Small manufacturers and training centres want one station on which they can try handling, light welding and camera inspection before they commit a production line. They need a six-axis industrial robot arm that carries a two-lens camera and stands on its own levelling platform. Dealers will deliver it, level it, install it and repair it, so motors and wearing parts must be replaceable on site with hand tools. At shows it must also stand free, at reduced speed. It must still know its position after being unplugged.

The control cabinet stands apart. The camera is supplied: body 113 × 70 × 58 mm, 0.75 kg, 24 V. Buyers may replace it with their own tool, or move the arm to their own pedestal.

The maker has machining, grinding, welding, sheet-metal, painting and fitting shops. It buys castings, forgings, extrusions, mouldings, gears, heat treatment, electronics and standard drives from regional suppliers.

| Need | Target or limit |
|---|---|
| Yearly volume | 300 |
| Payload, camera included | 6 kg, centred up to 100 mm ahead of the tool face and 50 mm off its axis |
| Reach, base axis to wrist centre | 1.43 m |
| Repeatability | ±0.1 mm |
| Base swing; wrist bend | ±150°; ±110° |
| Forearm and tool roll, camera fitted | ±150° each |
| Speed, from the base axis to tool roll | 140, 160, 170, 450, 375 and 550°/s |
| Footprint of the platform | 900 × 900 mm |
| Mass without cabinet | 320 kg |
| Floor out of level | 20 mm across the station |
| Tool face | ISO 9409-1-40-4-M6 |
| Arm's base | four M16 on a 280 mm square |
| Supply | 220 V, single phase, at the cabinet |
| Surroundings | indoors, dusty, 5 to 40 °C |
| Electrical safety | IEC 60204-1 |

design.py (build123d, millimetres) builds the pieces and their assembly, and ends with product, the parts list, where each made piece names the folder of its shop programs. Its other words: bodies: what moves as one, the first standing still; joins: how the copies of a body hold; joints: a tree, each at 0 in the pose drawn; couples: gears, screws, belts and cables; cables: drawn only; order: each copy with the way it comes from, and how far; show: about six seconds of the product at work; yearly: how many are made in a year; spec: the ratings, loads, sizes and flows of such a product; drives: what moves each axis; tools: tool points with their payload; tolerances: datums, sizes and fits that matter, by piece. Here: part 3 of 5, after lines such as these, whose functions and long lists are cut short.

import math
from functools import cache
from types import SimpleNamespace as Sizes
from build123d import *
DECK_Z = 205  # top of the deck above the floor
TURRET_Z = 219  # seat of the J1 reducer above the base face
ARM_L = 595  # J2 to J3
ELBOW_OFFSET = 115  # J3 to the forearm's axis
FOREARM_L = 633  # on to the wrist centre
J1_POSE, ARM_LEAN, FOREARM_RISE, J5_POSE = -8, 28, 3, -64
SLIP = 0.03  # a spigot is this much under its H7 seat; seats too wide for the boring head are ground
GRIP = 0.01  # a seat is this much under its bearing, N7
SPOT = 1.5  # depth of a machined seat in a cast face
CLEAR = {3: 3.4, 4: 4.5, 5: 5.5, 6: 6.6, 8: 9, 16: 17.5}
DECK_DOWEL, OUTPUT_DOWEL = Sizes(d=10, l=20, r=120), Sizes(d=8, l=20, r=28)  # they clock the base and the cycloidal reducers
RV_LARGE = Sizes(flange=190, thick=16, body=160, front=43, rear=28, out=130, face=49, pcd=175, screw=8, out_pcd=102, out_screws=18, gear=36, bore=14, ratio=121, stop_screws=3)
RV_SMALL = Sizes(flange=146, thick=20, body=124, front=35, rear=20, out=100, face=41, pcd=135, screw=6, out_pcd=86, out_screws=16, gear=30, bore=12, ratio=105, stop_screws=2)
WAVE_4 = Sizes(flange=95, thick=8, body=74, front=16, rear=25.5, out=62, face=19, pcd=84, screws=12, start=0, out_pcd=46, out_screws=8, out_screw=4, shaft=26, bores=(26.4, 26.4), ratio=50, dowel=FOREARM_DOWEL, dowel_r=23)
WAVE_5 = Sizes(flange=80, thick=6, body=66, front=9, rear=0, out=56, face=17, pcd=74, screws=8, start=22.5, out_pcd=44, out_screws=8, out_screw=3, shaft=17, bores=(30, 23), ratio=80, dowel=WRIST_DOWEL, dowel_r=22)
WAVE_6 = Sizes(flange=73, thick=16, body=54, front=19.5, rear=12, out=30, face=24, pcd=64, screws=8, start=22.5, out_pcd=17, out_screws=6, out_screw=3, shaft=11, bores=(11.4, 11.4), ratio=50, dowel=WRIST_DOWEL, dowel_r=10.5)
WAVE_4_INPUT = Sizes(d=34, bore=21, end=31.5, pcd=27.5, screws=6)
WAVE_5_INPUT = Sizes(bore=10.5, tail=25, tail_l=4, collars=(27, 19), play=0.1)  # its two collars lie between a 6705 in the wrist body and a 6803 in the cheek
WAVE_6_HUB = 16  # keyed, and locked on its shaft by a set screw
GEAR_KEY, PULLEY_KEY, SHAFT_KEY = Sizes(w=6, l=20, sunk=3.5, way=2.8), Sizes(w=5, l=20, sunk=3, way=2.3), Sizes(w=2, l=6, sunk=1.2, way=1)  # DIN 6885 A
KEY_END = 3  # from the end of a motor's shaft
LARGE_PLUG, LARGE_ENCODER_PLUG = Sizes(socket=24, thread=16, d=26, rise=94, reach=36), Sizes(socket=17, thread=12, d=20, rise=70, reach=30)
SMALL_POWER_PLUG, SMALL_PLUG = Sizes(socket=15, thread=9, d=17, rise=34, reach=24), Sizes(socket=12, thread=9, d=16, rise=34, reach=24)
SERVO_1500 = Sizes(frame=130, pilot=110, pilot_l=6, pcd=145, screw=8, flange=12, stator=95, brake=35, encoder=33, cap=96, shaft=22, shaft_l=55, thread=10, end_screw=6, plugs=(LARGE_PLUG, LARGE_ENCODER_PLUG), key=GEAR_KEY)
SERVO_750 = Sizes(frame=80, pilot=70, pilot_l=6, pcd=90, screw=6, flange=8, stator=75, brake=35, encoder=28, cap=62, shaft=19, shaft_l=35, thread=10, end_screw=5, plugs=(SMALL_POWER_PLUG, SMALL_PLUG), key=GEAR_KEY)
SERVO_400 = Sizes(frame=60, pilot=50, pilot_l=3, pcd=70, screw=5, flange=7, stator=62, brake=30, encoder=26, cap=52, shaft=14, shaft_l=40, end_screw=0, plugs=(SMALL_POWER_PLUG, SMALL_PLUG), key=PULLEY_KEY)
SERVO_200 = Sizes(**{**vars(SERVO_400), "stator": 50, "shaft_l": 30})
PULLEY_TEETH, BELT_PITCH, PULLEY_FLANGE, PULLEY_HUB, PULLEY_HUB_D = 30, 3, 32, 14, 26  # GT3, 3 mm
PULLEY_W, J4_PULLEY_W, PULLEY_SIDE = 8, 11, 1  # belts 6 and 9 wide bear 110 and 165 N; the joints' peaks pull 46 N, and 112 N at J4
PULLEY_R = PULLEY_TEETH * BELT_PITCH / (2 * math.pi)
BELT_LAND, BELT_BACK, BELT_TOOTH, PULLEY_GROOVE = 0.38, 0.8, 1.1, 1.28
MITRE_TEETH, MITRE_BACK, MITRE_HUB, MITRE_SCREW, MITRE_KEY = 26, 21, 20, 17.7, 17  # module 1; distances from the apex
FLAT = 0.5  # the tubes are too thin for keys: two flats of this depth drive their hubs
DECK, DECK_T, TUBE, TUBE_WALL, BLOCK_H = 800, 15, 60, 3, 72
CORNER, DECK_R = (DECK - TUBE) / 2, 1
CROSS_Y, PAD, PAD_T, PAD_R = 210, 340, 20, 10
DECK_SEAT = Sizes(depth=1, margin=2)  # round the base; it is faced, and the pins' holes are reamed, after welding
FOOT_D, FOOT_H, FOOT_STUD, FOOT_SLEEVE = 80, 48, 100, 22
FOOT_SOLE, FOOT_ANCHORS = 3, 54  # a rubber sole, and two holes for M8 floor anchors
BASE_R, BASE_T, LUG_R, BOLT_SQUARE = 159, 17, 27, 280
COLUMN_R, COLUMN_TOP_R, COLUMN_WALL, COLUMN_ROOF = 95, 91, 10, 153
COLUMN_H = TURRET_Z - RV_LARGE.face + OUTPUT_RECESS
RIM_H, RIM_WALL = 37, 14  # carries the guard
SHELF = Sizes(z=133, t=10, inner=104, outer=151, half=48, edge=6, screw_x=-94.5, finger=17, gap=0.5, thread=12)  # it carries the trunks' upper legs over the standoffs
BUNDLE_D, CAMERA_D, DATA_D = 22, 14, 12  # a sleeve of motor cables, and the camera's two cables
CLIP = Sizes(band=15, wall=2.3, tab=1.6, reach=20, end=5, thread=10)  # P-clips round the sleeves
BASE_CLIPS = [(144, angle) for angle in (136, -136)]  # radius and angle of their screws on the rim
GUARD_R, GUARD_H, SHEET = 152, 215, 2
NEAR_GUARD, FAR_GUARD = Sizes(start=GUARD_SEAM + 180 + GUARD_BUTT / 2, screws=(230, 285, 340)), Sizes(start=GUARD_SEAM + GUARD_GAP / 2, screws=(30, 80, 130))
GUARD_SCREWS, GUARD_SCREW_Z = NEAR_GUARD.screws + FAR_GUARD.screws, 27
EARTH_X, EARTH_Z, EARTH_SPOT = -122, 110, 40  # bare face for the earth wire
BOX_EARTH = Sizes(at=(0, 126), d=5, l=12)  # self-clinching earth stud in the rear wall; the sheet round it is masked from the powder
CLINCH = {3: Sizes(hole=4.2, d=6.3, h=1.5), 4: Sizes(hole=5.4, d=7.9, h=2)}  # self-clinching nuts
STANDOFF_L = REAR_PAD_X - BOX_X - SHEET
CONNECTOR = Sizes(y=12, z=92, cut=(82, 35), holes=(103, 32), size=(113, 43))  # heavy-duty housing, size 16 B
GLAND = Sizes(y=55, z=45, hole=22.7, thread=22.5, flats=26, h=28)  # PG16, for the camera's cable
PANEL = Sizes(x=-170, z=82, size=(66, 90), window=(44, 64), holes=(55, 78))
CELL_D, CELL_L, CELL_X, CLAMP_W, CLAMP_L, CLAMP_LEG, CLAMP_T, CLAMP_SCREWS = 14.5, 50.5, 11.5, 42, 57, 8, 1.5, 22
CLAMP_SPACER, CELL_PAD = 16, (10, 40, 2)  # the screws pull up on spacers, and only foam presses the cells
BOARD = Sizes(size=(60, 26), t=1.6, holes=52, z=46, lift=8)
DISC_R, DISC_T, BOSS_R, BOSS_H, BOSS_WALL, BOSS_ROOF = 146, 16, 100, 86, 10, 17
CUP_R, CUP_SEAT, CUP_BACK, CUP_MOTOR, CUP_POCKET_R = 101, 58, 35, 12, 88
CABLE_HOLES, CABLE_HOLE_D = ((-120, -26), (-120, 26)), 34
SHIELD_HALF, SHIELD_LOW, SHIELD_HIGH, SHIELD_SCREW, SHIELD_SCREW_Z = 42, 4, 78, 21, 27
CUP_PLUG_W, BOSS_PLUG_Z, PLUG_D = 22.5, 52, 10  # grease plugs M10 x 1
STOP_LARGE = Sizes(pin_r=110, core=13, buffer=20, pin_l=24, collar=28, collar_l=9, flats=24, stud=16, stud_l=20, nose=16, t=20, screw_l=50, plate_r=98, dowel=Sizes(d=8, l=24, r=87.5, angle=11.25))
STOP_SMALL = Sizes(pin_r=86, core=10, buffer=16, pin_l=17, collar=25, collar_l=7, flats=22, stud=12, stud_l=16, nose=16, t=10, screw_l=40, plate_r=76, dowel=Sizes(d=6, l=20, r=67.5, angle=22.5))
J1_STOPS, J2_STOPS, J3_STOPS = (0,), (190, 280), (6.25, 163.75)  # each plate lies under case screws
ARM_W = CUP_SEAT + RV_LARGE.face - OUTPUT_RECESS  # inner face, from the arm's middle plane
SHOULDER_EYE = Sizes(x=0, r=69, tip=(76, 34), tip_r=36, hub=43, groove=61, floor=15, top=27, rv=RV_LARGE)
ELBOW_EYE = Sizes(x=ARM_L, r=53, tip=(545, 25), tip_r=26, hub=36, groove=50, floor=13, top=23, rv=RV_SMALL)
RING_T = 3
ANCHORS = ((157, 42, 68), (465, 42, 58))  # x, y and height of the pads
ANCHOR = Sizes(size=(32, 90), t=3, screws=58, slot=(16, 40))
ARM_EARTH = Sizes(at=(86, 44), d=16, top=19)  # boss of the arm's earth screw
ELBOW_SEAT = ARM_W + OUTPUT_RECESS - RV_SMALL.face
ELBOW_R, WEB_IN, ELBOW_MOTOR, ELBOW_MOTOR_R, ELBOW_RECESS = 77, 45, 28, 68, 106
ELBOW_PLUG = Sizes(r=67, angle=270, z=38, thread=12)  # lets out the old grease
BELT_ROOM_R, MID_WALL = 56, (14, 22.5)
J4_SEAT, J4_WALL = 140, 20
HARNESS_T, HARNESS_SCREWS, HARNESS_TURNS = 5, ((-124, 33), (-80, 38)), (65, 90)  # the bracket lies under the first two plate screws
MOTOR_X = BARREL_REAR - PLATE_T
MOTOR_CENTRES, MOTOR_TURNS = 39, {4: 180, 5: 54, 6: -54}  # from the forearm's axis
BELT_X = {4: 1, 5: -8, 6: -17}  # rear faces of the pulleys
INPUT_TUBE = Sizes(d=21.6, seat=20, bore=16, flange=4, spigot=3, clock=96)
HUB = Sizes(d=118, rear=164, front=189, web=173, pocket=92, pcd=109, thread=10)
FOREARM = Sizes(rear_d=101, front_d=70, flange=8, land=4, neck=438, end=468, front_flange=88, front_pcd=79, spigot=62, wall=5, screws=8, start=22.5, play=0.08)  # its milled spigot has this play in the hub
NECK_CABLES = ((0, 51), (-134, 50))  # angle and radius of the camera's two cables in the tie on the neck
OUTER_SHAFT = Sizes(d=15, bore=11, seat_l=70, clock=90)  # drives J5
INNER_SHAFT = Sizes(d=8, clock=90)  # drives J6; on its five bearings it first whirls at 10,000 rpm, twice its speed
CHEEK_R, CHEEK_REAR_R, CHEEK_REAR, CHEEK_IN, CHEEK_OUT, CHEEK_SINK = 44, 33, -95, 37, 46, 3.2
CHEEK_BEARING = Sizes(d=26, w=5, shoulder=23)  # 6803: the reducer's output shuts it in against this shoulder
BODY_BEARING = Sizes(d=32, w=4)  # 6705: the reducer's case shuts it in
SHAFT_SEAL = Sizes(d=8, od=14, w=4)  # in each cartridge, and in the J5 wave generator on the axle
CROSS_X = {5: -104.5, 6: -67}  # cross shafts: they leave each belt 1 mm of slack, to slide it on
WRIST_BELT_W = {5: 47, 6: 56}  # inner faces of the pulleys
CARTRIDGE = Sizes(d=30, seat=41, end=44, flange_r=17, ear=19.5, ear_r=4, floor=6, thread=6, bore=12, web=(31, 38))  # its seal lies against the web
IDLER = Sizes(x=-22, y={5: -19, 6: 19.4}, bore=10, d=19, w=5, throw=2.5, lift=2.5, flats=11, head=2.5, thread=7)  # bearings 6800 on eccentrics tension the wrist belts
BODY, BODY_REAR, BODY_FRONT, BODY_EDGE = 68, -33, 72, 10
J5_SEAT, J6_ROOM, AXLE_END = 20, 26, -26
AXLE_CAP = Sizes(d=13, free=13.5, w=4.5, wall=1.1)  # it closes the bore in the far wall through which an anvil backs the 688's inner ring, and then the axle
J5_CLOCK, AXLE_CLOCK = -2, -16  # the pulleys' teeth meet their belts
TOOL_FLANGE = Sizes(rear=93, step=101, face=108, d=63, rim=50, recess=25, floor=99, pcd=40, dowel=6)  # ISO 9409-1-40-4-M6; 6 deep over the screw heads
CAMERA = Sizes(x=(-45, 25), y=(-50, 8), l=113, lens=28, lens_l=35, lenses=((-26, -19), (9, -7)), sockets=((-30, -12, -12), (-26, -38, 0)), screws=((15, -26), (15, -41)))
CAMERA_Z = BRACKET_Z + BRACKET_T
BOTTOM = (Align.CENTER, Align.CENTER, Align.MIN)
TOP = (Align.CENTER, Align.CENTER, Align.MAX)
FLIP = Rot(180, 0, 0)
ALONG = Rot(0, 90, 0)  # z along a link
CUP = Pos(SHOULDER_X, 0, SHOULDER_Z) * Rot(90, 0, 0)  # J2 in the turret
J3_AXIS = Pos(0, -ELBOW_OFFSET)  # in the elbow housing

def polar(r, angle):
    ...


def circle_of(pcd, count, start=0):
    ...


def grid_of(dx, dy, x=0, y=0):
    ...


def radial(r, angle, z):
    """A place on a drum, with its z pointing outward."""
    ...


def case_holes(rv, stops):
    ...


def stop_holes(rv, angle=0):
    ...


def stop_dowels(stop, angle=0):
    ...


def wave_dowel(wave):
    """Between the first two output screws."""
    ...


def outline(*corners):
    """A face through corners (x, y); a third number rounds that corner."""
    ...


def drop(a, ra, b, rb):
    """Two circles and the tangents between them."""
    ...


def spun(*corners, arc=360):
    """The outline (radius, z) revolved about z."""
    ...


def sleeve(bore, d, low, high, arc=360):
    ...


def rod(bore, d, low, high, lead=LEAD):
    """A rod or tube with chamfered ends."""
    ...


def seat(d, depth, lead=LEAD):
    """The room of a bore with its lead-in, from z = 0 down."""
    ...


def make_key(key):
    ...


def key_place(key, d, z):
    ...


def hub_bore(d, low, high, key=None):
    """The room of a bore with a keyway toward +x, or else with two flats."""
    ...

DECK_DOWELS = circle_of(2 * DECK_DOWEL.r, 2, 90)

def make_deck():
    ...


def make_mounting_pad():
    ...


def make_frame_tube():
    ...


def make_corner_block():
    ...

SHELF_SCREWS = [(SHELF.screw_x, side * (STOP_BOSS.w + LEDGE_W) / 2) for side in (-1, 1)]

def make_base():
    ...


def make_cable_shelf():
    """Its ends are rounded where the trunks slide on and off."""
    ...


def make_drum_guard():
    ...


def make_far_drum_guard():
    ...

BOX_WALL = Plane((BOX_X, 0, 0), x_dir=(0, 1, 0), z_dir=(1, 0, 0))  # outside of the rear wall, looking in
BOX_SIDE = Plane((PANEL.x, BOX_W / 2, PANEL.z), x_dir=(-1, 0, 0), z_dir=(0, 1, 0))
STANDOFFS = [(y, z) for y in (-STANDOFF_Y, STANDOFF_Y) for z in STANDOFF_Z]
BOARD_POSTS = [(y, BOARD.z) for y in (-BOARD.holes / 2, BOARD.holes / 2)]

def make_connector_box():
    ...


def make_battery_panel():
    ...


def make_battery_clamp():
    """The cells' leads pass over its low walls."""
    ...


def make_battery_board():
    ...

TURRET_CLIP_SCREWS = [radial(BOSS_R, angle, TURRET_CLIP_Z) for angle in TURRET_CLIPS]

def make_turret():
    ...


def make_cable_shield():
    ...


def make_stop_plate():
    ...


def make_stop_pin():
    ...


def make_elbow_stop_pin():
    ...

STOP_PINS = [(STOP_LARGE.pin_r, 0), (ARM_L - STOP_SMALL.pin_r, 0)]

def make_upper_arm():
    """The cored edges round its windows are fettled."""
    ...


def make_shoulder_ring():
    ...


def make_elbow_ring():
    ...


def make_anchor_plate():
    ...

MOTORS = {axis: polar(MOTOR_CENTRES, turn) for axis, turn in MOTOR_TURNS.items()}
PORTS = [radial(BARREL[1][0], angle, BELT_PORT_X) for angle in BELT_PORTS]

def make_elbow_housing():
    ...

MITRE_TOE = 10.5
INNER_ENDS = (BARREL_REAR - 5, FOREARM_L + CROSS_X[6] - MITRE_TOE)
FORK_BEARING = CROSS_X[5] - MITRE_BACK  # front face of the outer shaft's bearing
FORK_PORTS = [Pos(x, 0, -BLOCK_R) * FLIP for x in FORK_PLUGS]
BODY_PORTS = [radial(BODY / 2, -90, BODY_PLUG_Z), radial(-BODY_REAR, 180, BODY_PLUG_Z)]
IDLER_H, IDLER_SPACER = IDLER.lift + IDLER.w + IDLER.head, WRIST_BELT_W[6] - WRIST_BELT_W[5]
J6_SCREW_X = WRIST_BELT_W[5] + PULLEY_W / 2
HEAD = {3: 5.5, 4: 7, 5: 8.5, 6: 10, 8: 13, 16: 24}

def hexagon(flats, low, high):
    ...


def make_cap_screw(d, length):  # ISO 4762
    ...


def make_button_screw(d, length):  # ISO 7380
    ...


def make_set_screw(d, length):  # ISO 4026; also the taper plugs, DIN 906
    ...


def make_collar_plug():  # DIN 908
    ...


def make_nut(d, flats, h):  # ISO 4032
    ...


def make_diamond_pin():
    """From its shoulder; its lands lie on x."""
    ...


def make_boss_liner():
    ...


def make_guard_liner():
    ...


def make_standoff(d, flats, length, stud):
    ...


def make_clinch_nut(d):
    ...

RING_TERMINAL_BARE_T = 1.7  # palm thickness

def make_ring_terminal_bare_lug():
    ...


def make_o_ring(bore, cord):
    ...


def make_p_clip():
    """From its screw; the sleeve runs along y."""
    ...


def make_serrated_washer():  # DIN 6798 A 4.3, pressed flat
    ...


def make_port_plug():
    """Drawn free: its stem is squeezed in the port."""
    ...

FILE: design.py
def make_forearm_tie():
    """Round the forearm's neck and the camera's two cables."""
    r = FOREARM.front_d / 2
    with BuildPart() as tie:
        with BuildSketch():
            for grow, mode in ((1.2, Mode.ADD), (0, Mode.SUBTRACT)):
                for (angle, apart), d in zip(NECK_CABLES, (CAMERA_D, DATA_D)):
                    add(drop((0, 0), r + grow, polar(apart, angle), d / 2 + grow), mode=mode)
            with Locations((0, -r - 3)):
                Rectangle(6, 5)
        extrude(amount=2.3, both=True)
    return tie.part


def make_shaft_seal(seal):
    """Drawn free: its lip and its rubber jacket are squeezed as it goes in."""
    r, out, w = seal.d / 2, seal.od / 2, seal.w
    u = (out - r) / 10
    return spun((out + 0.1, 0), (out + 0.1, w), (r + 1.5 * u, w), (r - 0.5 * u, 0.3 * w), (r + u, 0.15 * w), (r + 3 * u, 0.15 * w), (r + 3.5 * u, 0.75 * w), (out - 2 * u, 0.75 * w), (out - 2 * u, 0))


def make_axle_cap():
    """From its outer face. Drawn free: its rubber jacket is squeezed as it goes in."""
    c, r = AXLE_CAP, AXLE_CAP.d / 2
    return spun((0, 0), (c.free / 2, 0), (c.free / 2, 1 - c.w), (r - 0.3, -c.w), (r - c.wall, -c.w), (r - c.wall, -c.wall), (0, -c.wall))


def make_foot_stud():
    with BuildPart() as stud:
        add(rod(0, 16, FOOT_H - 1, FOOT_H + FOOT_STUD, lead=1))
        add(hexagon(21, FOOT_H - 15, FOOT_H))
        add(sleeve(0, 12, 15, FOOT_H - 14))
        with Locations((0, 0, 15)):
            Sphere(10.5)
    return stud.part


def make_foot_pad():
    with BuildPart() as pad:
        add(spun((0, FOOT_SOLE), (FOOT_D / 2 - 2, FOOT_SOLE), (FOOT_D / 2 - 2, 12, 4), (14, 22, 10), (0, 22)))
        with Locations((0, 0, 15)):
            Sphere(10.6, mode=Mode.SUBTRACT)
        with Locations((0, 0, 22)), PolarLocations(FOOT_ANCHORS / 2, 2):
            CounterBoreHole(CLEAR[8] / 2, 14 / 2, 9)
    return pad.part


def make_foot_sole():
    with BuildPart() as sole:
        Cylinder(FOOT_D / 2 - 3, FOOT_SOLE, align=BOTTOM)
        with PolarLocations(FOOT_ANCHORS / 2, 2):
            Hole(CLEAR[8] / 2)
    return sole.part


def make_stop_buffer(stop):
    """Drawn free: it is stretched over the pin."""
    core, r, low = stop.core / 2 - 0.1, stop.buffer / 2, stop.collar_l
    return spun((core + 1.1, low), (r, low), (r, stop.pin_l, 1), (core, stop.pin_l), (core, low + 1.1))


def make_connector():
    c = CONNECTOR
    with BuildPart() as housing:
        with BuildSketch():
            RectangleRounded(*c.size, 4)
            with Locations(*grid_of(*c.holes)):
                Circle(CLEAR[4] / 2, mode=Mode.SUBTRACT)
        extrude(amount=5)
        with BuildSketch():
            RectangleRounded(93, c.size[1], 5)
        extrude(amount=29)
        with Locations((0, 0, 29)):
            Box(84, 36, 12, align=TOP, mode=Mode.SUBTRACT)
        Box(c.cut[0] - 2, c.cut[1] - 2, 12, align=TOP)
        for x, (columns, rows, d) in zip((-24, -8, 8, 24), ((2, 4, 2.5), (3, 4, 1.6), (3, 6, 1.6), (4, 9, 1))):  # contacts of the four modules
            with Locations((x, 0, 17)), GridLocations(13 / columns, 30 / rows, columns, rows):
                Cylinder(d / 2, 9, align=BOTTOM)
        with Locations((0, 0, 10)), GridLocations(64, c.size[1] + 2, 2, 2):  # locking levers
            Box(18, 2, 18, align=BOTTOM)
    return housing.part


def make_gland():
    """From the wall's outside; its dome nut squeezes a rubber seal on the cable."""
    g = GLAND
    with BuildPart() as gland:
        add(spun((0, -9), (g.thread / 2, -9), (g.thread / 2, 0), (g.flats / 2 - 1, 0), (g.flats / 2 - 1, g.h, 5), (0, g.h)))
        add([hexagon(g.flats, 0, 6), hexagon(g.flats, 9, 19)])
        Hole(CAMERA_D / 2)
    return gland.part


def make_gland_nut():
    with BuildPart() as nut:
        add(hexagon(GLAND.flats, 0, 5))
        Hole(GLAND.thread / 2)
    return nut.part


def make_cell():
    with BuildPart() as cell:
        add(rod(0, CELL_D, 0, CELL_L - 1.2))
        Cylinder(2.5, CELL_L, align=BOTTOM)
    return cell.part


def make_reducer_case(rv, stop, stops):
    """From the seat of its flange; the output lies toward +z. Its maker reams the holes for the stop plates' dowels."""
    with BuildPart() as case:
        add(rod(rv.out + 0.4, rv.body - SLIP, -rv.rear, rv.front))
        add(rod(rv.out + 0.4, rv.flange, 0, rv.thick, lead=1))
        add(sleeve(rv.body - 5, rv.body + 2, -12, -8), mode=Mode.SUBTRACT)  # O-ring groove
        with Locations(*case_holes(rv, [0])):
            Hole(CLEAR[rv.screw] / 2, rv.thick)
        with Locations((0, 0, rv.thick)), Locations(*[hole for angle in stops for hole in stop_dowels(stop, angle - stops[0])]):
            Hole((stop.dowel.d - GRIP) / 2, stop.dowel.l / 2)
    return case.part


def make_reducer_output(rv):
    with BuildPart() as carrier:
        add(rod(rv.bore, rv.out - SLIP, 1 - rv.rear, rv.face))
        add(sleeve(0, rv.gear + 1, -rv.rear, rv.face - 20), mode=Mode.SUBTRACT)
        add(sleeve(29.6, 35, rv.face - 1.5, rv.face), mode=Mode.SUBTRACT)  # O-ring groove
        with Locations((0, 0, rv.face)), PolarLocations(rv.out_pcd / 2, rv.out_screws):
            Hole(rv.screw / 2, 18)
        with Locations((OUTPUT_DOWEL.r, 0, rv.face)):
            Hole((OUTPUT_DOWEL.d - GRIP) / 2, OUTPUT_DOWEL.l / 2)
    return carrier.part


def make_input_gear(rv, servo, motor):
    """motor: how far the motor's face lies behind the reducer's seat."""
    top, end = rv.face - 21, servo.shaft_l - motor
    with BuildPart() as gear:
        add(rod(CLEAR[servo.end_screw], rv.gear, 10 - motor, top))
        add(hub_bore(servo.shaft, -motor, end, servo.key), mode=Mode.SUBTRACT)
        with Locations((0, 0, end + 19)):
            Cylinder(5.5, 60, align=BOTTOM, mode=Mode.SUBTRACT)
        with Locations((0, 0, top)), PolarLocations(rv.gear / 2, 16):  # tooth gaps
            Cylinder(2, 12, align=TOP, mode=Mode.SUBTRACT)
    return gear.part


def motor_key(servo):
    return key_place(servo.key, servo.shaft, servo.shaft_l - KEY_END - servo.key.l / 2)


def sockets(servo):
    """Places of the power and the encoder socket, with z pointing out of the motor."""
    out = Rot(-90, 0, 0)
    return Pos(0, servo.frame / 2, 16 - servo.stator) * out, Pos(0, servo.cap / 2 + 1, -servo.stator - servo.brake - servo.encoder / 2) * out


def servo_section(servo):
    with BuildSketch() as face:
        Rectangle(servo.frame, servo.frame)
        across = servo.pcd - HEAD[servo.screw] - 2
        Rectangle(across, across, rotation=45, mode=Mode.INTERSECT)
        fillet(face.vertices(), 4)
    return face.sketch


def make_servo_stator(servo):
    """From its mounting face; the shaft lies toward +z."""
    with BuildPart() as stator:
        with BuildSketch():
            Rectangle(servo.frame, servo.frame)
            Circle(servo.pcd / 2 + 1.2 * servo.screw, mode=Mode.INTERSECT)
            with PolarLocations(servo.pcd / 2, 4, 45):
                Circle(CLEAR[servo.screw] / 2, mode=Mode.SUBTRACT)
        extrude(amount=-servo.flange)
        extrude(servo_section(servo), servo.stator, dir=(0, 0, -1))
        add(rod(0, servo.pilot - SLIP, -1, servo.pilot_l))
        if servo.end_screw:
            add(sleeve(servo.pilot - 3, servo.pilot + 2, 1.6, 4.4), mode=Mode.SUBTRACT)  # O-ring groove
        with Locations(sockets(servo)[0]):
            Cylinder(servo.plugs[0].socket / 2, servo.plugs[0].thread, align=BOTTOM)
        add(sleeve(0, servo.frame / 2 + 1, -servo.stator, -servo.flange - 4), mode=Mode.SUBTRACT)
        Hole(servo.shaft / 2 + 0.1)
    return stator.part


def make_servo_rotor(servo):
    with BuildPart() as rotor:
        add(rod(0, servo.shaft, -servo.stator - servo.brake - 6, servo.shaft_l))
        add(sleeve(0, servo.frame / 2, 0.3 - servo.stator, -servo.flange - 4.3))
        with Locations(motor_key(servo)):
            add(make_key(servo.key), mode=Mode.SUBTRACT)
        if servo.end_screw:
            with Locations((0, 0, servo.shaft_l)):
                Hole(servo.end_screw / 2, 18)
    return rotor.part


def make_servo_brake(servo):
    with BuildPart() as brake:
        extrude(Pos(0, 0, -servo.stator) * servo_section(servo), servo.brake, dir=(0, 0, -1))
        chamfer(brake.edges().group_by(Axis.Z)[0] + brake.edges().group_by(Axis.Z)[-1], 1)
        Hole(servo.shaft / 2 + 0.1)
    return brake.part


def make_servo_encoder(servo):
    front = -servo.stator - servo.brake
    rear, bore, plug = front - servo.encoder, servo.shaft / 2 + 0.5, servo.plugs[1]
    with BuildPart() as encoder:
        add(spun((0, rear), (servo.cap / 2, rear, 4), (servo.cap / 2, front), (bore, front), (bore, front - 7), (0, front - 7)))
        with Locations(sockets(servo)[1]):
            Box(plug.socket + 4, plug.socket + 4, 8, align=TOP)
            Cylinder(plug.socket / 2, plug.thread, align=BOTTOM)
        if servo is SERVO_1500:  # caps on the spare cable entries
            with Locations(polar(53, 15), polar(50, 52)):
                add(rod(0, 27, rear + 2, front, lead=3))
    return encoder.part


def make_angled_plug(plug):
    """It screws on its socket along z, and the cable leaves toward +x."""
    r, knee = plug.d / 2, plug.d * 0.6
    with BuildPart() as body:
        add(rod(0, plug.d * 1.2, 0, plug.thread + 6, lead=1))
        add(sleeve(0, plug.d, plug.thread, plug.rise - knee))
        with BuildSketch(Plane.XY.offset(plug.rise - knee)):
            Circle(r)
        revolve(axis=Axis((knee, 0, plug.rise - knee), (0, 1, 0)), revolution_arc=90)
        with Locations(Pos(0, 0, plug.rise) * ALONG):
            add(sleeve(0, plug.d, knee, plug.reach - 2))
            add(rod(0, plug.d * 1.15, plug.reach * 0.65, plug.reach, lead=1))
        Hole(plug.socket / 2, plug.thread + 0.5)
    return body.part


def make_wave_case(wave):
    """From the seat of its flange; the output lies toward +z."""
    with BuildPart() as case:
        add(rod(0, wave.body - SLIP, -wave.rear, wave.front))
        add(rod(0, wave.flange - SLIP, 0, wave.thick))
        add(sleeve(0, wave.out + 0.4, 2, wave.front), mode=Mode.SUBTRACT)
        Hole(wave.bores[0] / 2)
        with PolarLocations(wave.pcd / 2, wave.screws, wave.start):
            Hole(CLEAR[3] / 2, wave.thick)
    return case.part


def dowel_depth(wave):
    """The J6 dowel stays under the floor of the tool's recess."""
    return wave.dowel.l - (TOOL_FLANGE.floor - BODY_FRONT - wave.face) if wave is WAVE_6 else wave.dowel.l / 2


def make_wave_output(wave):
    with BuildPart() as output:
        add(rod(0, wave.out - SLIP, 2.2, wave.face))
        Hole(wave.bores[1] / 2, 11 if wave is WAVE_6 else wave.face)
        with Locations((0, 0, wave.face)), PolarLocations(wave.out_pcd / 2, wave.out_screws):
            Hole(wave.out_screw / 2, 8)
        with Locations((*wave_dowel(wave), wave.face)):
            Hole((wave.dowel.d - GRIP) / 2, dowel_depth(wave))
    return output.part

def make_j4_wave_generator():
    i = WAVE_4_INPUT
    with BuildPart() as hollow:
        add(rod(i.bore, WAVE_4.shaft, -i.end, WAVE_4.face + 1))
        add(sleeve(i.bore, i.d, -i.end, -WAVE_4.rear - 0.2))
        with Locations((0, 0, -i.end)), PolarLocations(i.pcd / 2, i.screws):
            Hole(3 / 2, 5)
    return hollow.part


def make_j5_wave_generator():
    i, end = WAVE_5_INPUT, WRIST_BELT_W[5] + PULLEY_W - J5_SEAT
    with BuildPart() as hollow:
        add(rod(i.bore, WAVE_5.shaft, 0, end, lead=0.3))
        add(rod(i.bore, i.tail, -i.tail_l, 1, lead=0.3))
        add([sleeve(i.bore, d, *span) for d, span in zip(i.collars, ((i.play, 1), (WAVE_5.face - 1, WAVE_5.face)))])
        add([sleeve(i.bore, d - 0.4, *span) for d, span in zip(WAVE_5.bores, ((1, 2), (2, WAVE_5.face - 1)))])  # the cam
        with Locations(Pos(0, 0, -i.tail_l) * FLIP):
            add(seat(SHAFT_SEAL.od, SHAFT_SEAL.w), mode=Mode.SUBTRACT)
        with Locations((0, 0, end)):
            Hole((12 - GRIP) / 2, 3.5)  # bearing MR128
        with Locations(key_place(SHAFT_KEY, WAVE_5.shaft, end - PULLEY_W / 2)):
            add(make_key(SHAFT_KEY), mode=Mode.SUBTRACT)
    return hollow.part


def make_j6_wave_generator():
    rear = WRIST_BELT_W[5] - BODY_FRONT
    with BuildPart() as hub:
        add(sleeve(0, WAVE_6.shaft, rear, 10.8))
        add(sleeve(0, WAVE_6_HUB, rear, -WAVE_6.rear - 0.2))
        add(hub_bore(INNER_SHAFT.d, rear, rear + PULLEY_W + 0.5, SHAFT_KEY), mode=Mode.SUBTRACT)
        with Locations(Pos(0, 0, J6_SCREW_X - BODY_FRONT) * ALONG):
            Cylinder(3 / 2, WAVE_6_HUB / 2, align=BOTTOM, mode=Mode.SUBTRACT)
    return hub.part


def wheel(bore, key=None, w=PULLEY_W, hub=0, flanged=True):
    """Sizes of a pulley. Its set screw only keeps it from sliding along, and bears on the key or on a flat."""
    return Sizes(bore=bore, key=key, w=w, hub=hub, flanged=flanged, screw_z=w + 5 if hub else w / 2, screw_r=bore / 2 + (key.w - key.sunk if key else -FLAT))


SHAFT_WHEEL, J5_WHEEL, OUTER_WHEEL, J4_WHEEL = wheel(INNER_SHAFT.d, SHAFT_KEY), wheel(WAVE_5.shaft, SHAFT_KEY), wheel(OUTER_SHAFT.d), wheel(INPUT_TUBE.seat, w=J4_PULLEY_W)
CROSS_WHEEL = wheel(INNER_SHAFT.d, SHAFT_KEY, flanged=False)
MOTOR_WHEELS = {j: wheel(SERVO_400.shaft, PULLEY_KEY, w, PULLEY_HUB, flanged=False) for j, w in {4: J4_PULLEY_W, 5: PULLEY_W, 6: PULLEY_W}.items()}


def make_pulley(p):
    """Of a belt's two pulleys one has no flanges, so that the belt slides on after the set screws are tight."""
    tips, rim = PULLEY_R - BELT_LAND, PULLEY_SIDE - 0.2 if p.flanged else 0
    with BuildPart() as pulley:
        with BuildSketch(Plane.XY.offset(rim)):
            Circle(tips)
            with PolarLocations(tips, PULLEY_TEETH):
                Rectangle(2 * PULLEY_GROOVE, 2, mode=Mode.SUBTRACT)
        extrude(amount=p.w - 2 * rim)
        if p.hub:
            add(sleeve(0, PULLEY_HUB_D, p.w, p.w + p.hub))
        if p.flanged:
            with Locations((0, 0, 0), (0, 0, p.w - rim)):
                Cylinder(PULLEY_FLANGE / 2, rim, align=BOTTOM)
        add(hub_bore(p.bore, 0, p.w + p.hub, p.key), mode=Mode.SUBTRACT)
        with Locations(Pos(0, 0, p.screw_z) * ALONG):
            Cylinder(3 / 2, PULLEY_FLANGE / 2, align=BOTTOM, mode=Mode.SUBTRACT)
    return pulley.part


def belt_runs(wheels):
    """Clockwise round wheels (x, y, pitch radius; negative on the belt's back): a span, an arc, and so on, each as its length and its two ends (wheel, outward angle)."""
    pairs = list(zip(wheels, wheels[1:] + wheels[:1]))
    out = [math.degrees(math.atan2(b[1] - a[1], b[0] - a[0]) + math.acos((a[2] - b[2]) / math.dist(a[:2], b[:2]))) for a, b in pairs]
    runs = []
    for (a, b), angle, onward in zip(pairs, out, out[1:] + out[:1]):
        wrap = (angle - onward) % math.copysign(360, b[2])
        runs += [(math.sqrt(math.dist(a[:2], b[:2]) ** 2 - (a[2] - b[2]) ** 2), (a, angle), (b, angle)), (b[2] * math.radians(wrap), (b, angle), (b, angle - wrap))]
    return runs


def on_run(run, share, depth):
    """A point so far along a run, and so deep under the pitch line."""
    _, (a, first), (b, last) = run
    x, y, r, angle = [u + (v - u) * share for u, v in zip((*a, first), (*b, last))]
    return tuple(Vector(x, y) + polar(r - depth, angle))[:2]


@cache
def make_belt(centres, pulley_w=PULLEY_W, idler=None):
    """Round two like pulleys, at the origin and on +x; an idler so far toward -y bends it in."""
    runs = belt_runs([(0, 0, PULLEY_R), (centres, 0, PULLEY_R)] + ([(centres + IDLER.x, -idler, -IDLER.d / 2 - BELT_BACK)] if idler else []))
    pitch = sum(run[0] for run in runs) / belt_teeth(centres)

    def along(s, depth):
        for run in runs:
            if s <= run[0]:
                return on_run(run, s / run[0], depth)
            s -= run[0]

    tooth = [(-0.9, BELT_LAND), (-0.5, BELT_LAND + BELT_TOOTH), (0.5, BELT_LAND + BELT_TOOTH), (0.9, BELT_LAND)]
    inside = [along((k + 0.5) * pitch + s, depth) for k in range(belt_teeth(centres)) for s, depth in tooth]
    with BuildPart() as belt:
        with BuildSketch(Plane.XY.offset(PULLEY_SIDE)):
            with BuildLine():
                for span, arc in zip(runs[::2], runs[1::2]):
                    Line(*[on_run(span, share, -BELT_BACK) for share in (0, 1)])
                    ThreePointArc(*[on_run(arc, share, -BELT_BACK) for share in (0, 0.5, 1)])
            make_face()
            add(outline(*inside), mode=Mode.SUBTRACT)
        extrude(amount=pulley_w - 2 * PULLEY_SIDE, dir=(0, 0, 1))
    return belt.part


def belt_teeth(centres):
    return round(2 * centres / BELT_PITCH) + PULLEY_TEETH


def make_mitre_gear(p, end):
    """It is bored like the pulley p. Its apex is the origin; the teeth are those of the spur gear on its back cone."""
    r, slant = MITRE_TEETH / 2, math.sqrt(0.5)
    cone, base = r / slant, r / slant * math.cos(math.radians(20))

    def involute(radius):
        angle = math.acos(base / radius)
        return math.tan(angle) - angle

    flank = [(h, math.degrees((math.pi / 2 - 0.1) / (2 * cone) + involute(cone) - involute(max(cone + h, base))) / slant) for h in (-1.25, -0.5, 0.25, 1)]
    tooth = [(h, -half) for h, half in flank] + flank[::-1]
    rays = [polar((r + h * slant) / (r - h * slant), 360 * k / MITRE_TEETH + angle) for k in range(MITRE_TEETH) for h, angle in tooth]
    with BuildPart() as gear:
        add(Solid.make_loft([Wire.make_polygon([(x * z, y * z, z) for x, y in rays]) for z in (7, 15)], ruled=True))
        add(spun((0, MITRE_TOE), (19 - MITRE_TOE, MITRE_TOE), (11, 8), (15, 11), (11.5, 14.5), (0, 14.5)), mode=Mode.INTERSECT)
        add(rod(0, MITRE_HUB, 14, end))
        add(hub_bore(p.bore, 0, end, p.key), mode=Mode.SUBTRACT)
        with Locations(Pos(0, 0, MITRE_SCREW) * ALONG):
            Cylinder(3 / 2, MITRE_HUB / 2, align=BOTTOM, mode=Mode.SUBTRACT)
    return gear.part


CAMERA_CAP = 6


def camera_section():
    with BuildSketch() as face:
        with Locations((CAMERA.x[0], CAMERA.y[0])):
            Rectangle(CAMERA.x[1] - CAMERA.x[0], CAMERA.y[1] - CAMERA.y[0], align=Align.MIN)
        chamfer(face.vertices(), 4)
    return face.sketch


def make_camera_body():
    with BuildPart() as body:
        extrude(Pos(0, 0, CAMERA_CAP) * camera_section(), CAMERA.l - 2 * CAMERA_CAP, dir=(0, 0, 1))
        with Locations(*[(CAMERA.x[0], y) for y in (CAMERA.y[0] + 8, CAMERA.y[1] - 8)]):  # mounting grooves
            Box(2, 2, 2 * CAMERA.l, mode=Mode.SUBTRACT)
    return body.part


def make_camera_back():
    with BuildPart() as cap:
        extrude(camera_section(), CAMERA_CAP, dir=(0, 0, 1))
        with Locations(*CAMERA.sockets):
            Cylinder(SMALL_PLUG.socket / 2, SMALL_PLUG.thread, align=TOP)
        with Locations(CAMERA.sockets[0]):
            Box(22, 22, -CAMERA.sockets[0][2], align=BOTTOM)
        with Locations(*CAMERA.screws):
            Hole(4 / 2, CAMERA_CAP - 0.5)
    return cap.part


def make_camera_front():
    end = CAMERA.l + CAMERA.lens_l
    with BuildPart() as cap:
        extrude(Pos(0, 0, CAMERA.l) * camera_section(), CAMERA_CAP, dir=(0, 0, -1))
        with Locations(*CAMERA.lenses):
            add(rod(0, CAMERA.lens - 3, CAMERA.l - 1, end - 2))
            for low, high in ((-25, -17), (-15, -9), (-7, 0)):  # iris, focus and filter rings
                add(rod(CAMERA.lens - 6, CAMERA.lens, end + low, end + high))
    return cap.part


BASE = Pos(0, 0, DECK_Z - DECK_SEAT.depth)
TURRET = BASE * Pos(0, 0, TURRET_Z) * Rot(0, 0, J1_POSE)
SHOULDER = TURRET * CUP
ARM = SHOULDER * Rot(0, 0, 90 + ARM_LEAN) * Pos(0, 0, ARM_W)
ELBOW = SHOULDER * Pos(*polar(ARM_L, 90 + ARM_LEAN)) * Rot(0, 0, FOREARM_RISE) * Pos(0, ELBOW_OFFSET)
ROLL = ELBOW * ALONG
FORK = ELBOW * Pos(FOREARM_L, 0)
WRIST = FORK * Rot(0, 0, J5_POSE)
TOOL = WRIST * ALONG

CORNERS = [Pos(x, y) for x, y in grid_of(2 * CORNER, 2 * CORNER)]
BLOCK_Z = DECK_Z - DECK_T - BLOCK_H
FRAME = Pos(0, 0, DECK_Z - DECK_T - TUBE / 2)
WALL, SIDE = BASE * Location(BOX_WALL), BASE * Location(BOX_SIDE)
GUARD_PLACES = [BASE * radial(GUARD_R + SHEET, angle, GUARD_SCREW_Z) for angle in GUARD_SCREWS]
PANEL_PLACES = [SIDE * Pos(x, y, SHEET) for x, y in grid_of(*PANEL.holes)]
SHIELD_PLACES = [TURRET * radial(DISC_R + SHEET, 180 + a, SHIELD_SCREW_Z) for a in (-SHIELD_SCREW, SHIELD_SCREW)]
TAPER_PLUGS = [TURRET * radial(BOSS_R - 0.5, 90, BOSS_PLUG_Z), SHOULDER * radial(CUP_R - 0.8, 90, CUP_PLUG_W), ELBOW * J3_AXIS * radial(ELBOW_PLUG.r, ELBOW_PLUG.angle, ELBOW_PLUG.z),
               *[FORK * port for port in FORK_PORTS], *[WRIST * port for port in BODY_PORTS]]
EARTHS = [BASE * Pos(EARTH_X, 0, EARTH_Z) * Rot(0, -90, 0) * Rot(0, 0, 180), ARM * Pos(*ARM_EARTH.at, ARM_EARTH.top), WALL * Pos(*BOX_EARTH.at, SHEET) * Rot(0, 0, 180)]
CLIPS = ([BASE * Rot(0, 0, angle) * Pos(r, 0, RIM_H) for r, angle in BASE_CLIPS] + [TURRET * place * Rot(0, 0, 180) for place in TURRET_CLIP_SCREWS]
         + [ROLL * Pos(*screw, MOTOR_X - HARNESS_T) * FLIP * Rot(0, 0, turn) for screw, turn in zip(HARNESS_SCREWS, HARNESS_TURNS)])
PINS = [BASE * Pos(-STOP_LARGE.pin_r, 0, COLUMN_H)] + [ARM * Pos(*pin) * FLIP for pin in STOP_PINS]
CLAMP = SIDE * Pos(0, 0, -CLAMP_SPACER - CLAMP_T)
CLAMP_HOLES = [(0, side * CLAMP_SCREWS / 2) for side in (-1, 1)]

SEAT = {1: TURRET * FLIP, 2: SHOULDER * Pos(0, 0, CUP_SEAT), 3: ELBOW * J3_AXIS * Pos(0, 0, ELBOW_SEAT), 4: ROLL * Pos(0, 0, J4_SEAT), 5: WRIST * Pos(0, 0, J5_SEAT), 6: TOOL * Pos(0, 0, BODY_FRONT)}
OUTPUT = {1: BASE * Pos(0, 0, TURRET_Z) * FLIP, 2: ARM * Pos(0, 0, CUP_SEAT - ARM_W), 3: ARM * Pos(ARM_L, 0, ELBOW_SEAT - ARM_W), 4: SEAT[4], 5: FORK * Pos(0, 0, J5_SEAT), 6: SEAT[6]}
RV = {1: RV_LARGE, 2: RV_LARGE, 3: RV_SMALL}
WAVE = {4: WAVE_4, 5: WAVE_5, 6: WAVE_6}
STOPS = {1: J1_STOPS, 2: J2_STOPS, 3: J3_STOPS}
STOP = {1: STOP_LARGE, 2: STOP_LARGE, 3: STOP_SMALL}
SERVO = {1: SERVO_1500, 2: SERVO_1500, 3: SERVO_750, 4: SERVO_400, 5: SERVO_200, 6: SERVO_200}
MOTOR_GAP = {1: BOSS_H, 2: CUP_SEAT - CUP_MOTOR, 3: ELBOW_SEAT - ELBOW_MOTOR}
MOTOR_FACE = {j: SEAT[j] * Pos(0, 0, -MOTOR_GAP[j]) for j in RV} | {j: ROLL * Pos(*MOTORS[j], MOTOR_X) for j in WAVE}
STATOR = {j: MOTOR_FACE[j] * Rot(0, 0, turn) for j, turn in {1: 180, 2: 0, 3: 90, 4: 0, 5: -90, 6: -90}.items()}
ROTOR = {j: MOTOR_FACE[j] * Rot(0, 0, MOTOR_TURNS.get(j, 0)) for j in SERVO}
PLUG_TURNS = {1: (-90, 180), 2: (180, 180), 3: (45, 0), 4: (180, 180), 5: (90, 90), 6: (180, 180)}
PLUGS = {j: [STATOR[j] * socket * Rot(0, 0, turn) for socket, turn in zip(sockets(SERVO[j]), PLUG_TURNS[j])] for j in SERVO}
CAMERA_PLACE = TOOL * Pos(0, 0, CAMERA_Z)
CAMERA_PLUGS = [CAMERA_PLACE * Pos(*socket) * FLIP * Rot(0, 0, turn) for socket, turn in zip(CAMERA.sockets, (122, 10))]

INPUT, OUTER, INNER = [ROLL * Rot(0, 0, shaft.clock) for shaft in (INPUT_TUBE, OUTER_SHAFT, INNER_SHAFT)]
CROSS = {j: FORK * Pos(x, 0) for j, x in CROSS_X.items()}
AXLE = FORK * Rot(0, 0, AXLE_CLOCK)
J6_INPUT = TOOL * Rot(0, 0, math.remainder(180 / MITRE_TEETH + AXLE_CLOCK - J5_POSE, 360 / MITRE_TEETH))  # half a tooth from the axle's gear
CARTRIDGES = [CROSS[5], CROSS[6], TOOL]
BORE_8_GEARS = [CROSS[5], CROSS[6], J6_INPUT, AXLE * FLIP, INNER * Pos(0, 0, FOREARM_L + CROSS_X[6]) * FLIP]
OUTER_GEAR = OUTER * Pos(0, 0, FOREARM_L + CROSS_X[5]) * FLIP
BORE_8_PULLEYS = [CROSS[5] * Pos(0, 0, WRIST_BELT_W[5]), CROSS[6] * Pos(0, 0, WRIST_BELT_W[6]), AXLE * Pos(0, 0, WRIST_BELT_W[6]), INNER * Pos(0, 0, BELT_X[6])]
J5_INPUT = FORK * Rot(0, 0, J5_CLOCK)
J5_PULLEY, OUTER_PULLEY, J4_PULLEY = J5_INPUT * Pos(0, 0, WRIST_BELT_W[5]), OUTER * Pos(0, 0, BELT_X[5]), INPUT * Pos(0, 0, BELT_X[4])
MOTOR_PULLEYS = [ROTOR[j] * Pos(0, 0, BELT_X[j] + MOTOR_WHEELS[j].w - MOTOR_X) * FLIP for j in (4, 5)] + [ROTOR[6] * Pos(0, 0, BELT_X[6] - MOTOR_X)]
WHEELS = zip(BORE_8_PULLEYS + [J5_PULLEY, OUTER_PULLEY, J4_PULLEY] + MOTOR_PULLEYS, [CROSS_WHEEL] * 2 + [SHAFT_WHEEL] * 2 + [J5_WHEEL, OUTER_WHEEL, J4_WHEEL, *MOTOR_WHEELS.values()])
PULLEY_SCREWS = [place * radial(p.screw_r + 3, 0, p.screw_z) for place, p in WHEELS]
GEAR_SCREWS = [place * radial(p.screw_r + 3, 0, MITRE_SCREW) for place, p in zip(BORE_8_GEARS + [OUTER_GEAR], [SHAFT_WHEEL] * 5 + [OUTER_WHEEL])]
SHAFT_KEYS = ([place * key_place(SHAFT_KEY, INNER_SHAFT.d, MITRE_KEY) for place in BORE_8_GEARS]
              + [place * key_place(SHAFT_KEY, INNER_SHAFT.d, PULLEY_W / 2) for place in BORE_8_PULLEYS + [J6_INPUT * Pos(0, 0, WRIST_BELT_W[5])]]
              + [J5_PULLEY * key_place(SHAFT_KEY, WAVE_5.shaft, PULLEY_W / 2)])
GENERATOR_SCREW = J6_INPUT * radial(SHAFT_WHEEL.screw_r + 3, 0, J6_SCREW_X)
SHAFT_SEALS = [place * Pos(0, 0, CARTRIDGE.web[0] - SHAFT_SEAL.w) for place in CARTRIDGES] + [FORK * Pos(0, 0, J5_SEAT - WAVE_5_INPUT.tail_l)]
IDLERS = {j: FORK * Pos(IDLER.x, y, CHEEK_OUT + IDLER_SPACER * (j == 6)) for j, y in IDLER.y.items()}
BEARINGS = {  # sizes and places
    "6800": ((IDLER.bore, IDLER.d, IDLER.w), [place * Pos(0, 0, IDLER.lift) for place in IDLERS.values()]),
    "688": ((8, 16, 5), [place * Pos(0, 0, z) for place in CARTRIDGES for z in (MITRE_BACK, CARTRIDGE.end - 5)] + [WRIST * Pos(0, 0, AXLE_END), ROLL * Pos(0, 0, INNER_ENDS[0])]),
    "6804": ((20, 32, 7), [ROLL * Pos(0, 0, MID_WALL[0])]),
    "6902": ((15, 28, 7), [ROLL * Pos(0, 0, HUB.web - 7)]),
    "6002": ((15, 32, 9), [ROLL * Pos(0, 0, FOREARM_L + FORK_BEARING - 9)]),
    "6803": ((WAVE_5.shaft, CHEEK_BEARING.d, CHEEK_BEARING.w), [FORK * Pos(0, 0, CHEEK_IN)]),
    "6705": ((WAVE_5_INPUT.tail, BODY_BEARING.d, BODY_BEARING.w), [WRIST * Pos(0, 0, J5_SEAT - BODY_BEARING.w)]),
    "MR128": ((8, 12, 3.5), [FORK * Pos(0, 0, WRIST_BELT_W[5] + PULLEY_W - 3.5)]),
}


# ---------------------------------------------------------------- cable ties: x points to the second cable, z along them
PAIR = (BUNDLE_D + CAMERA_D) / 2


def station(frame, point, along, toward):
    along, toward = Vector(along).normalized(), Vector(toward)
    return frame * Location(Plane(point, toward - along * toward.dot(along), along))


SHOULDER_TIE = station(TURRET, (132, -232, 82), (0.82, -0.19, 0.54), (-0.5, -1, 0.4))
WINDOW_TIE = station(ARM, (68, -1, 64), (0.77, 0.23, -0.6), (0, 1, 0))
ARM_TIE = station(ARM, (554, 21, 41), (0.89, 0, 0.45), (0, 1, 0))
LOOP_TIE = station(ELBOW, (-27, -52, 216), (-0.05, 0.99, 0), (-1, 0, 0))
MOTOR_TIE = station(ELBOW, (-30, -2, 201), (-0.05, 0.86, -0.51), (-1, 0, 0))
NECK_TIE = station(ELBOW, (FOREARM.neck + 11, 0, 0), (1, 0, 0), (0, 0.45, 0.9))


def spread(frame, points, z, part):
    return [frame * Pos(x, y, z) * part for x, y in points]


def case_screws(j, on_stop):
    """Screws of a cycloidal reducer's case: those through a stop plate, or the others."""
    rv, held = RV[j], [hole for stop in STOPS[j] for hole in stop_holes(RV[j], stop)]
    if on_stop:
        return spread(SEAT[j], held, rv.thick + STOP[j].t, make_cap_screw(rv.screw, STOP[j].screw_l))
    return spread(SEAT[j], [p for p in case_holes(rv, STOPS[j]) if min(math.dist(p, q) for q in held) > 1], rv.thick, make_cap_screw(rv.screw, 30))


def plate_dowels(j):
    pin = STOP[j].dowel
    return spread(SEAT[j], [hole for stop in STOPS[j] for hole in stop_dowels(STOP[j], stop)], RV[j].thick - pin.l / 2, dowel(pin))


def motor_screws(j, length):
    return spread(STATOR[j] * FLIP, circle_of(SERVO[j].pcd, 4, 45), SERVO[j].flange, make_cap_screw(SERVO[j].screw, length))


def wave_screws(j, length):
    return spread(SEAT[j], circle_of(WAVE[j].pcd, WAVE[j].screws, WAVE[j].start), WAVE[j].thick, make_cap_screw(3, length))


def dowel(pin):
    return rod(0, pin.d, 0, pin.l, lead=pin.d / 10)


def wave_dowel_place(j):
    return OUTPUT[j] * Pos(*wave_dowel(WAVE[j]), WAVE[j].face - dowel_depth(WAVE[j]))


def rings(name, make):
    return [place * make(*BEARINGS[name][0]) for place in BEARINGS[name][1]]


def copies(places, part):
    return [place * part for place in places]


if __name__ == "__main__":
    assembly = Compound(children=[
        Pos(0, 0, DECK_Z - DECK_T) * make_deck(),  # Deck-1
        Pos(0, 0, DECK_Z - DECK_T - PAD_T) * make_mounting_pad(),  # Mounting pad-1
        *copies([FRAME * Rot(0, 0, 90 * k) * Pos(0, CORNER) for k in range(4)] + [FRAME * Pos(0, y) for y in (-CROSS_Y, CROSS_Y)], make_frame_tube()),  # Frame tube
        *copies([c * Pos(0, 0, BLOCK_Z) for c in CORNERS], make_corner_block()),  # Corner block
        *copies(CORNERS, make_foot_stud()),  # Foot stud
        *copies(CORNERS, make_foot_pad()),  # Foot pad
        *copies(CORNERS, make_foot_sole()),  # Foot sole
        *copies([c * Pos(0, 0, BLOCK_Z - FOOT_SLEEVE) for c in CORNERS], sleeve(16, 22, 0, FOOT_SLEEVE)),  # Foot socket
        *copies([c * Pos(0, 0, BLOCK_Z - FOOT_SLEEVE) * FLIP for c in CORNERS], make_nut(16, 24, 14.8)),  # Foot nut
        BASE * Pos(*DECK_DOWELS[0], -DECK_DOWEL.l / 2) * dowel(DECK_DOWEL),  # Deck dowel-1
        BASE * Pos(*DECK_DOWELS[1]) * make_diamond_pin(),  # Diamond pin-1
        BASE * make_base(),  # Base-1
        *spread(BASE, grid_of(BOLT_SQUARE, BOLT_SQUARE), BASE_T - SPOT, sleeve(17, 30, 0, 3)),  # Base washer
        *spread(BASE, grid_of(BOLT_SQUARE, BOLT_SQUARE), BASE_T - SPOT + 3, make_cap_screw(16, 55)),  # Base bolt
        *copies(EARTHS, make_ring_terminal_bare_lug()),  # Earth terminal
        *copies(EARTHS, Pos(0, 0, RING_TERMINAL_BARE_T) * sleeve(5.3, 10, 0, 1)),  # Earth washer
        *copies(EARTHS, Pos(0, 0, RING_TERMINAL_BARE_T + 1) * sleeve(5.3, 10, 0, 0.5)),  # Earth spring washer
        *copies(EARTHS[:2], Pos(0, 0, RING_TERMINAL_BARE_T + 1.5) * make_cap_screw(5, 10)),  # Earth screw
        WALL * Pos(*BOX_EARTH.at) * spun((0, 0), (BOX_EARTH.d / 2, 0), (BOX_EARTH.d / 2, BOX_EARTH.l - 0.6), (BOX_EARTH.d / 2 - 0.6, BOX_EARTH.l), (0, BOX_EARTH.l)),  # Earth stud-1
        EARTHS[2] * Pos(0, 0, RING_TERMINAL_BARE_T + 1.5) * make_nut(5, 8, 4.7),  # Earth nut-1
        *copies(CLIPS, make_p_clip()),  # Cable clip
        *copies(CLIPS, Pos(0, 0, CLIP.tab) * make_cap_screw(5, 10)),  # Clip screw
        BASE * Pos(0, 0, SHELF.z) * make_cable_shelf(),  # Cable shelf-1
        *spread(BASE, SHELF_SCREWS, SHELF.z + SHELF.t, make_cap_screw(5, 20)),  # Shelf screw
        BASE * make_boss_liner(),  # Boss liner-1
        BASE * make_drum_guard(),  # Drum guard-1
        BASE * make_far_drum_guard(),  # Far drum guard-1
        *copies([BASE * Rot(0, 0, half.start) for half in (NEAR_GUARD, FAR_GUARD)], make_guard_liner()),  # Guard liner
        *copies(GUARD_PLACES + SHIELD_PLACES + PANEL_PLACES, make_serrated_washer()),  # Serrated washer
        *copies(GUARD_PLACES + SHIELD_PLACES, Pos(0, 0, 0.5) * make_button_screw(4, 8)),  # Guard screw
        BASE * make_connector_box(),  # Connector box-1
        *spread(WALL * Pos(0, 0, SHEET + STANDOFF_L), STANDOFFS, 0, FLIP * make_standoff(5, 8, STANDOFF_L, 8)),  # Box standoff
        *spread(WALL, STANDOFFS, 0, FLIP * make_cap_screw(5, 10)),  # Box screw
        WALL * Pos(CONNECTOR.y, CONNECTOR.z) * FLIP * make_connector(),  # Connector-1
        *spread(WALL * Pos(CONNECTOR.y, CONNECTOR.z) * FLIP, grid_of(*CONNECTOR.holes), 5, make_cap_screw(4, 10)),  # Connector screw
        *spread(WALL, grid_of(*CONNECTOR.holes, CONNECTOR.y, CONNECTOR.z), SHEET, make_clinch_nut(4)),  # Connector nut
        *spread(SIDE, grid_of(*PANEL.holes), -SHEET, FLIP * make_clinch_nut(4)),  # Panel nut
        WALL * Pos(GLAND.y, GLAND.z) * FLIP * make_gland(),  # Cable gland-1
        WALL * Pos(GLAND.y, GLAND.z, SHEET) * make_gland_nut(),  # Gland nut-1
        *spread(WALL, BOARD_POSTS, 0, sleeve(3, CLINCH[3].hole, 0, SHEET + BOARD.lift)),  # Board standoff
        WALL * Pos(0, BOARD.z, SHEET + BOARD.lift) * make_battery_board(),  # Battery board-1
        *spread(WALL, BOARD_POSTS, SHEET + BOARD.lift + BOARD.t, make_cap_screw(3, 8)),  # Board screw
        SIDE * make_battery_panel(),  # Battery panel-1
        *copies(PANEL_PLACES, Pos(0, 0, 0.5) * make_button_screw(4, 8)),  # Panel screw
        *copies([SIDE * Pos(x, CELL_L / 2, -CELL_D / 2) * Rot(90, 0, 0) for x in (-CELL_X, CELL_X)], make_cell()),  # Backup cell
        CLAMP * make_battery_clamp(),  # Battery clamp-1
        *spread(CLAMP, CLAMP_HOLES, 0, FLIP * make_clinch_nut(3)),  # Clamp nut
        *spread(CLAMP, [(-CELL_X, 0), (CELL_X, 0)], CLAMP_T, Box(*CELL_PAD, align=BOTTOM)),  # Cell pad
        *spread(SIDE, CLAMP_HOLES, -CLAMP_SPACER, sleeve(3.2, 6, 0, CLAMP_SPACER)),  # Clamp spacer
        *spread(SIDE, CLAMP_HOLES, SHEET, make_cap_screw(3, 25)),  # Clamp screw
        TURRET * make_turret(),  # Turret-1
        *spread(TURRET, CABLE_HOLES, 3, rod(CABLE_HOLE_D - 4, CABLE_HOLE_D + 0.4, 0, 14, lead=1)),  # Cable bush
        TURRET * make_cable_shield(),  # Cable shield-1
        *copies(TAPER_PLUGS, make_set_screw(PLUG_D, 8)),  # Taper grease plug
        *copies([BASE * Pos(0, 0, COLUMN_ROOF) * FLIP] + [ARM * Pos(eye.x, 0, eye.top) for eye in (SHOULDER_EYE, ELBOW_EYE)], make_collar_plug()),  # Grease plug
        *copies([SEAT[j] * Rot(0, 0, STOPS[j][0]) for j in (1, 2)], make_reducer_case(RV_LARGE, STOP_LARGE, J2_STOPS)),  # Large reducer case

        *copies([OUTPUT[1], OUTPUT[2]], make_reducer_output(RV_LARGE)),  # Large reducer output
        SEAT[1] * make_input_gear(RV_LARGE, SERVO_1500, MOTOR_GAP[1]),  # J1 input gear-1
        SEAT[2] * make_input_gear(RV_LARGE, SERVO_1500, MOTOR_GAP[2]),  # J2 input gear-1
        *copies([SEAT[j] * Pos(0, 0, -10) for j in (1, 2)], make_o_ring(RV_LARGE.body - 5, 3)),  # Large reducer O ring
        *copies([OUTPUT[j] * Pos(0, 0, RV[j].face - 0.5) for j in RV], make_o_ring(30, 2)),  # Output O ring
        *copies([OUTPUT[j] * Pos(OUTPUT_DOWEL.r, 0, RV[j].face - OUTPUT_DOWEL.l / 2) for j in RV], dowel(OUTPUT_DOWEL)),  # Output dowel
        *case_screws(1, False) + case_screws(2, False),  # Large case screw
        *case_screws(1, True) + case_screws(2, True),  # Stop plate screw
        *copies([SEAT[j] * Rot(0, 0, stop) * Pos(0, 0, RV_LARGE.thick) for j in (1, 2) for stop in STOPS[j]], make_stop_plate()),  # Stop plate
        *plate_dowels(1) + plate_dowels(2),  # Stop dowel
        *copies(PINS[:2], make_stop_pin()),  # Stop pin
        *copies(PINS[:2], make_stop_buffer(STOP_LARGE)),  # Stop buffer
        *spread(BASE * FLIP, circle_of(RV_LARGE.out_pcd, RV_LARGE.out_screws), -COLUMN_ROOF, make_cap_screw(8, 30)),  # J1 output screw
        *copies([STATOR[1], STATOR[2]], make_servo_stator(SERVO_1500)),  # Large motor stator
        *copies([ROTOR[1], ROTOR[2]], make_servo_rotor(SERVO_1500)),  # Large motor rotor
        *copies([STATOR[1], STATOR[2]], make_servo_brake(SERVO_1500)),  # Large motor brake
        *copies([STATOR[1], STATOR[2]], make_servo_encoder(SERVO_1500)),  # Large motor encoder
        *copies([STATOR[j] * Pos(0, 0, 3) for j in (1, 2)], make_o_ring(SERVO_1500.pilot - 3, 2)),  # Large motor O ring
        *motor_screws(1, 20) + motor_screws(2, 20),  # Large motor screw
        *copies([ROTOR[j] * motor_key(SERVO[j]) for j in RV], make_key(GEAR_KEY)),  # Motor key
        *copies([ROTOR[j] * Pos(0, 0, SERVO_1500.shaft_l + 19) for j in (1, 2)], make_cap_screw(6, 35)),  # Large gear screw
        *copies([PLUGS[j][0] for j in (1, 2)], make_angled_plug(LARGE_PLUG)),  # Large plug
        *copies([PLUGS[j][1] for j in (1, 2)], make_angled_plug(LARGE_ENCODER_PLUG)),  # Large encoder plug
        ARM * make_upper_arm(),  # Upper arm-1
        ARM * Pos(0, 0, SHOULDER_EYE.floor) * make_shoulder_ring(),  # Shoulder ring-1
        ARM * Pos(ARM_L, 0, ELBOW_EYE.floor) * make_elbow_ring(),  # Elbow ring-1
        *spread(ARM, circle_of(RV_LARGE.out_pcd, RV_LARGE.out_screws), SHOULDER_EYE.floor + RING_T, make_cap_screw(8, 30)),  # J2 output screw
        *spread(ARM * Pos(ARM_L, 0), circle_of(RV_SMALL.out_pcd, RV_SMALL.out_screws), ELBOW_EYE.floor + RING_T, make_cap_screw(6, 25)),  # J3 output screw
        *copies([ARM * Pos(*anchor) for anchor in ANCHORS], make_anchor_plate()),  # Anchor plate
        *copies([ARM * Pos(*anchor) * Pos(0, side * ANCHOR.screws / 2, ANCHOR.t) for anchor in ANCHORS for side in (-1, 1)], make_button_screw(5, 12)),  # Anchor screw
        PINS[2] * make_elbow_stop_pin(),  # Elbow stop pin-1
        PINS[2] * make_stop_buffer(STOP_SMALL),  # Elbow stop buffer-1
        ELBOW * make_elbow_housing(),  # Elbow housing-1
        *copies([ROLL * port for port in PORTS], make_port_plug()),  # Port plug
        SEAT[3] * Rot(0, 0, J3_STOPS[0]) * make_reducer_case(RV_SMALL, STOP_SMALL, J3_STOPS),  # J3 reducer case-1
        OUTPUT[3] * make_reducer_output(RV_SMALL),  # J3 reducer output-1
        SEAT[3] * make_input_gear(RV_SMALL, SERVO_750, MOTOR_GAP[3]),  # J3 input gear-1
        SEAT[3] * Pos(0, 0, -10) * make_o_ring(RV_SMALL.body - 5, 3),  # J3 reducer O ring-1
        *case_screws(3, False),  # J3 case screw
        *case_screws(3, True),  # Elbow stop screw
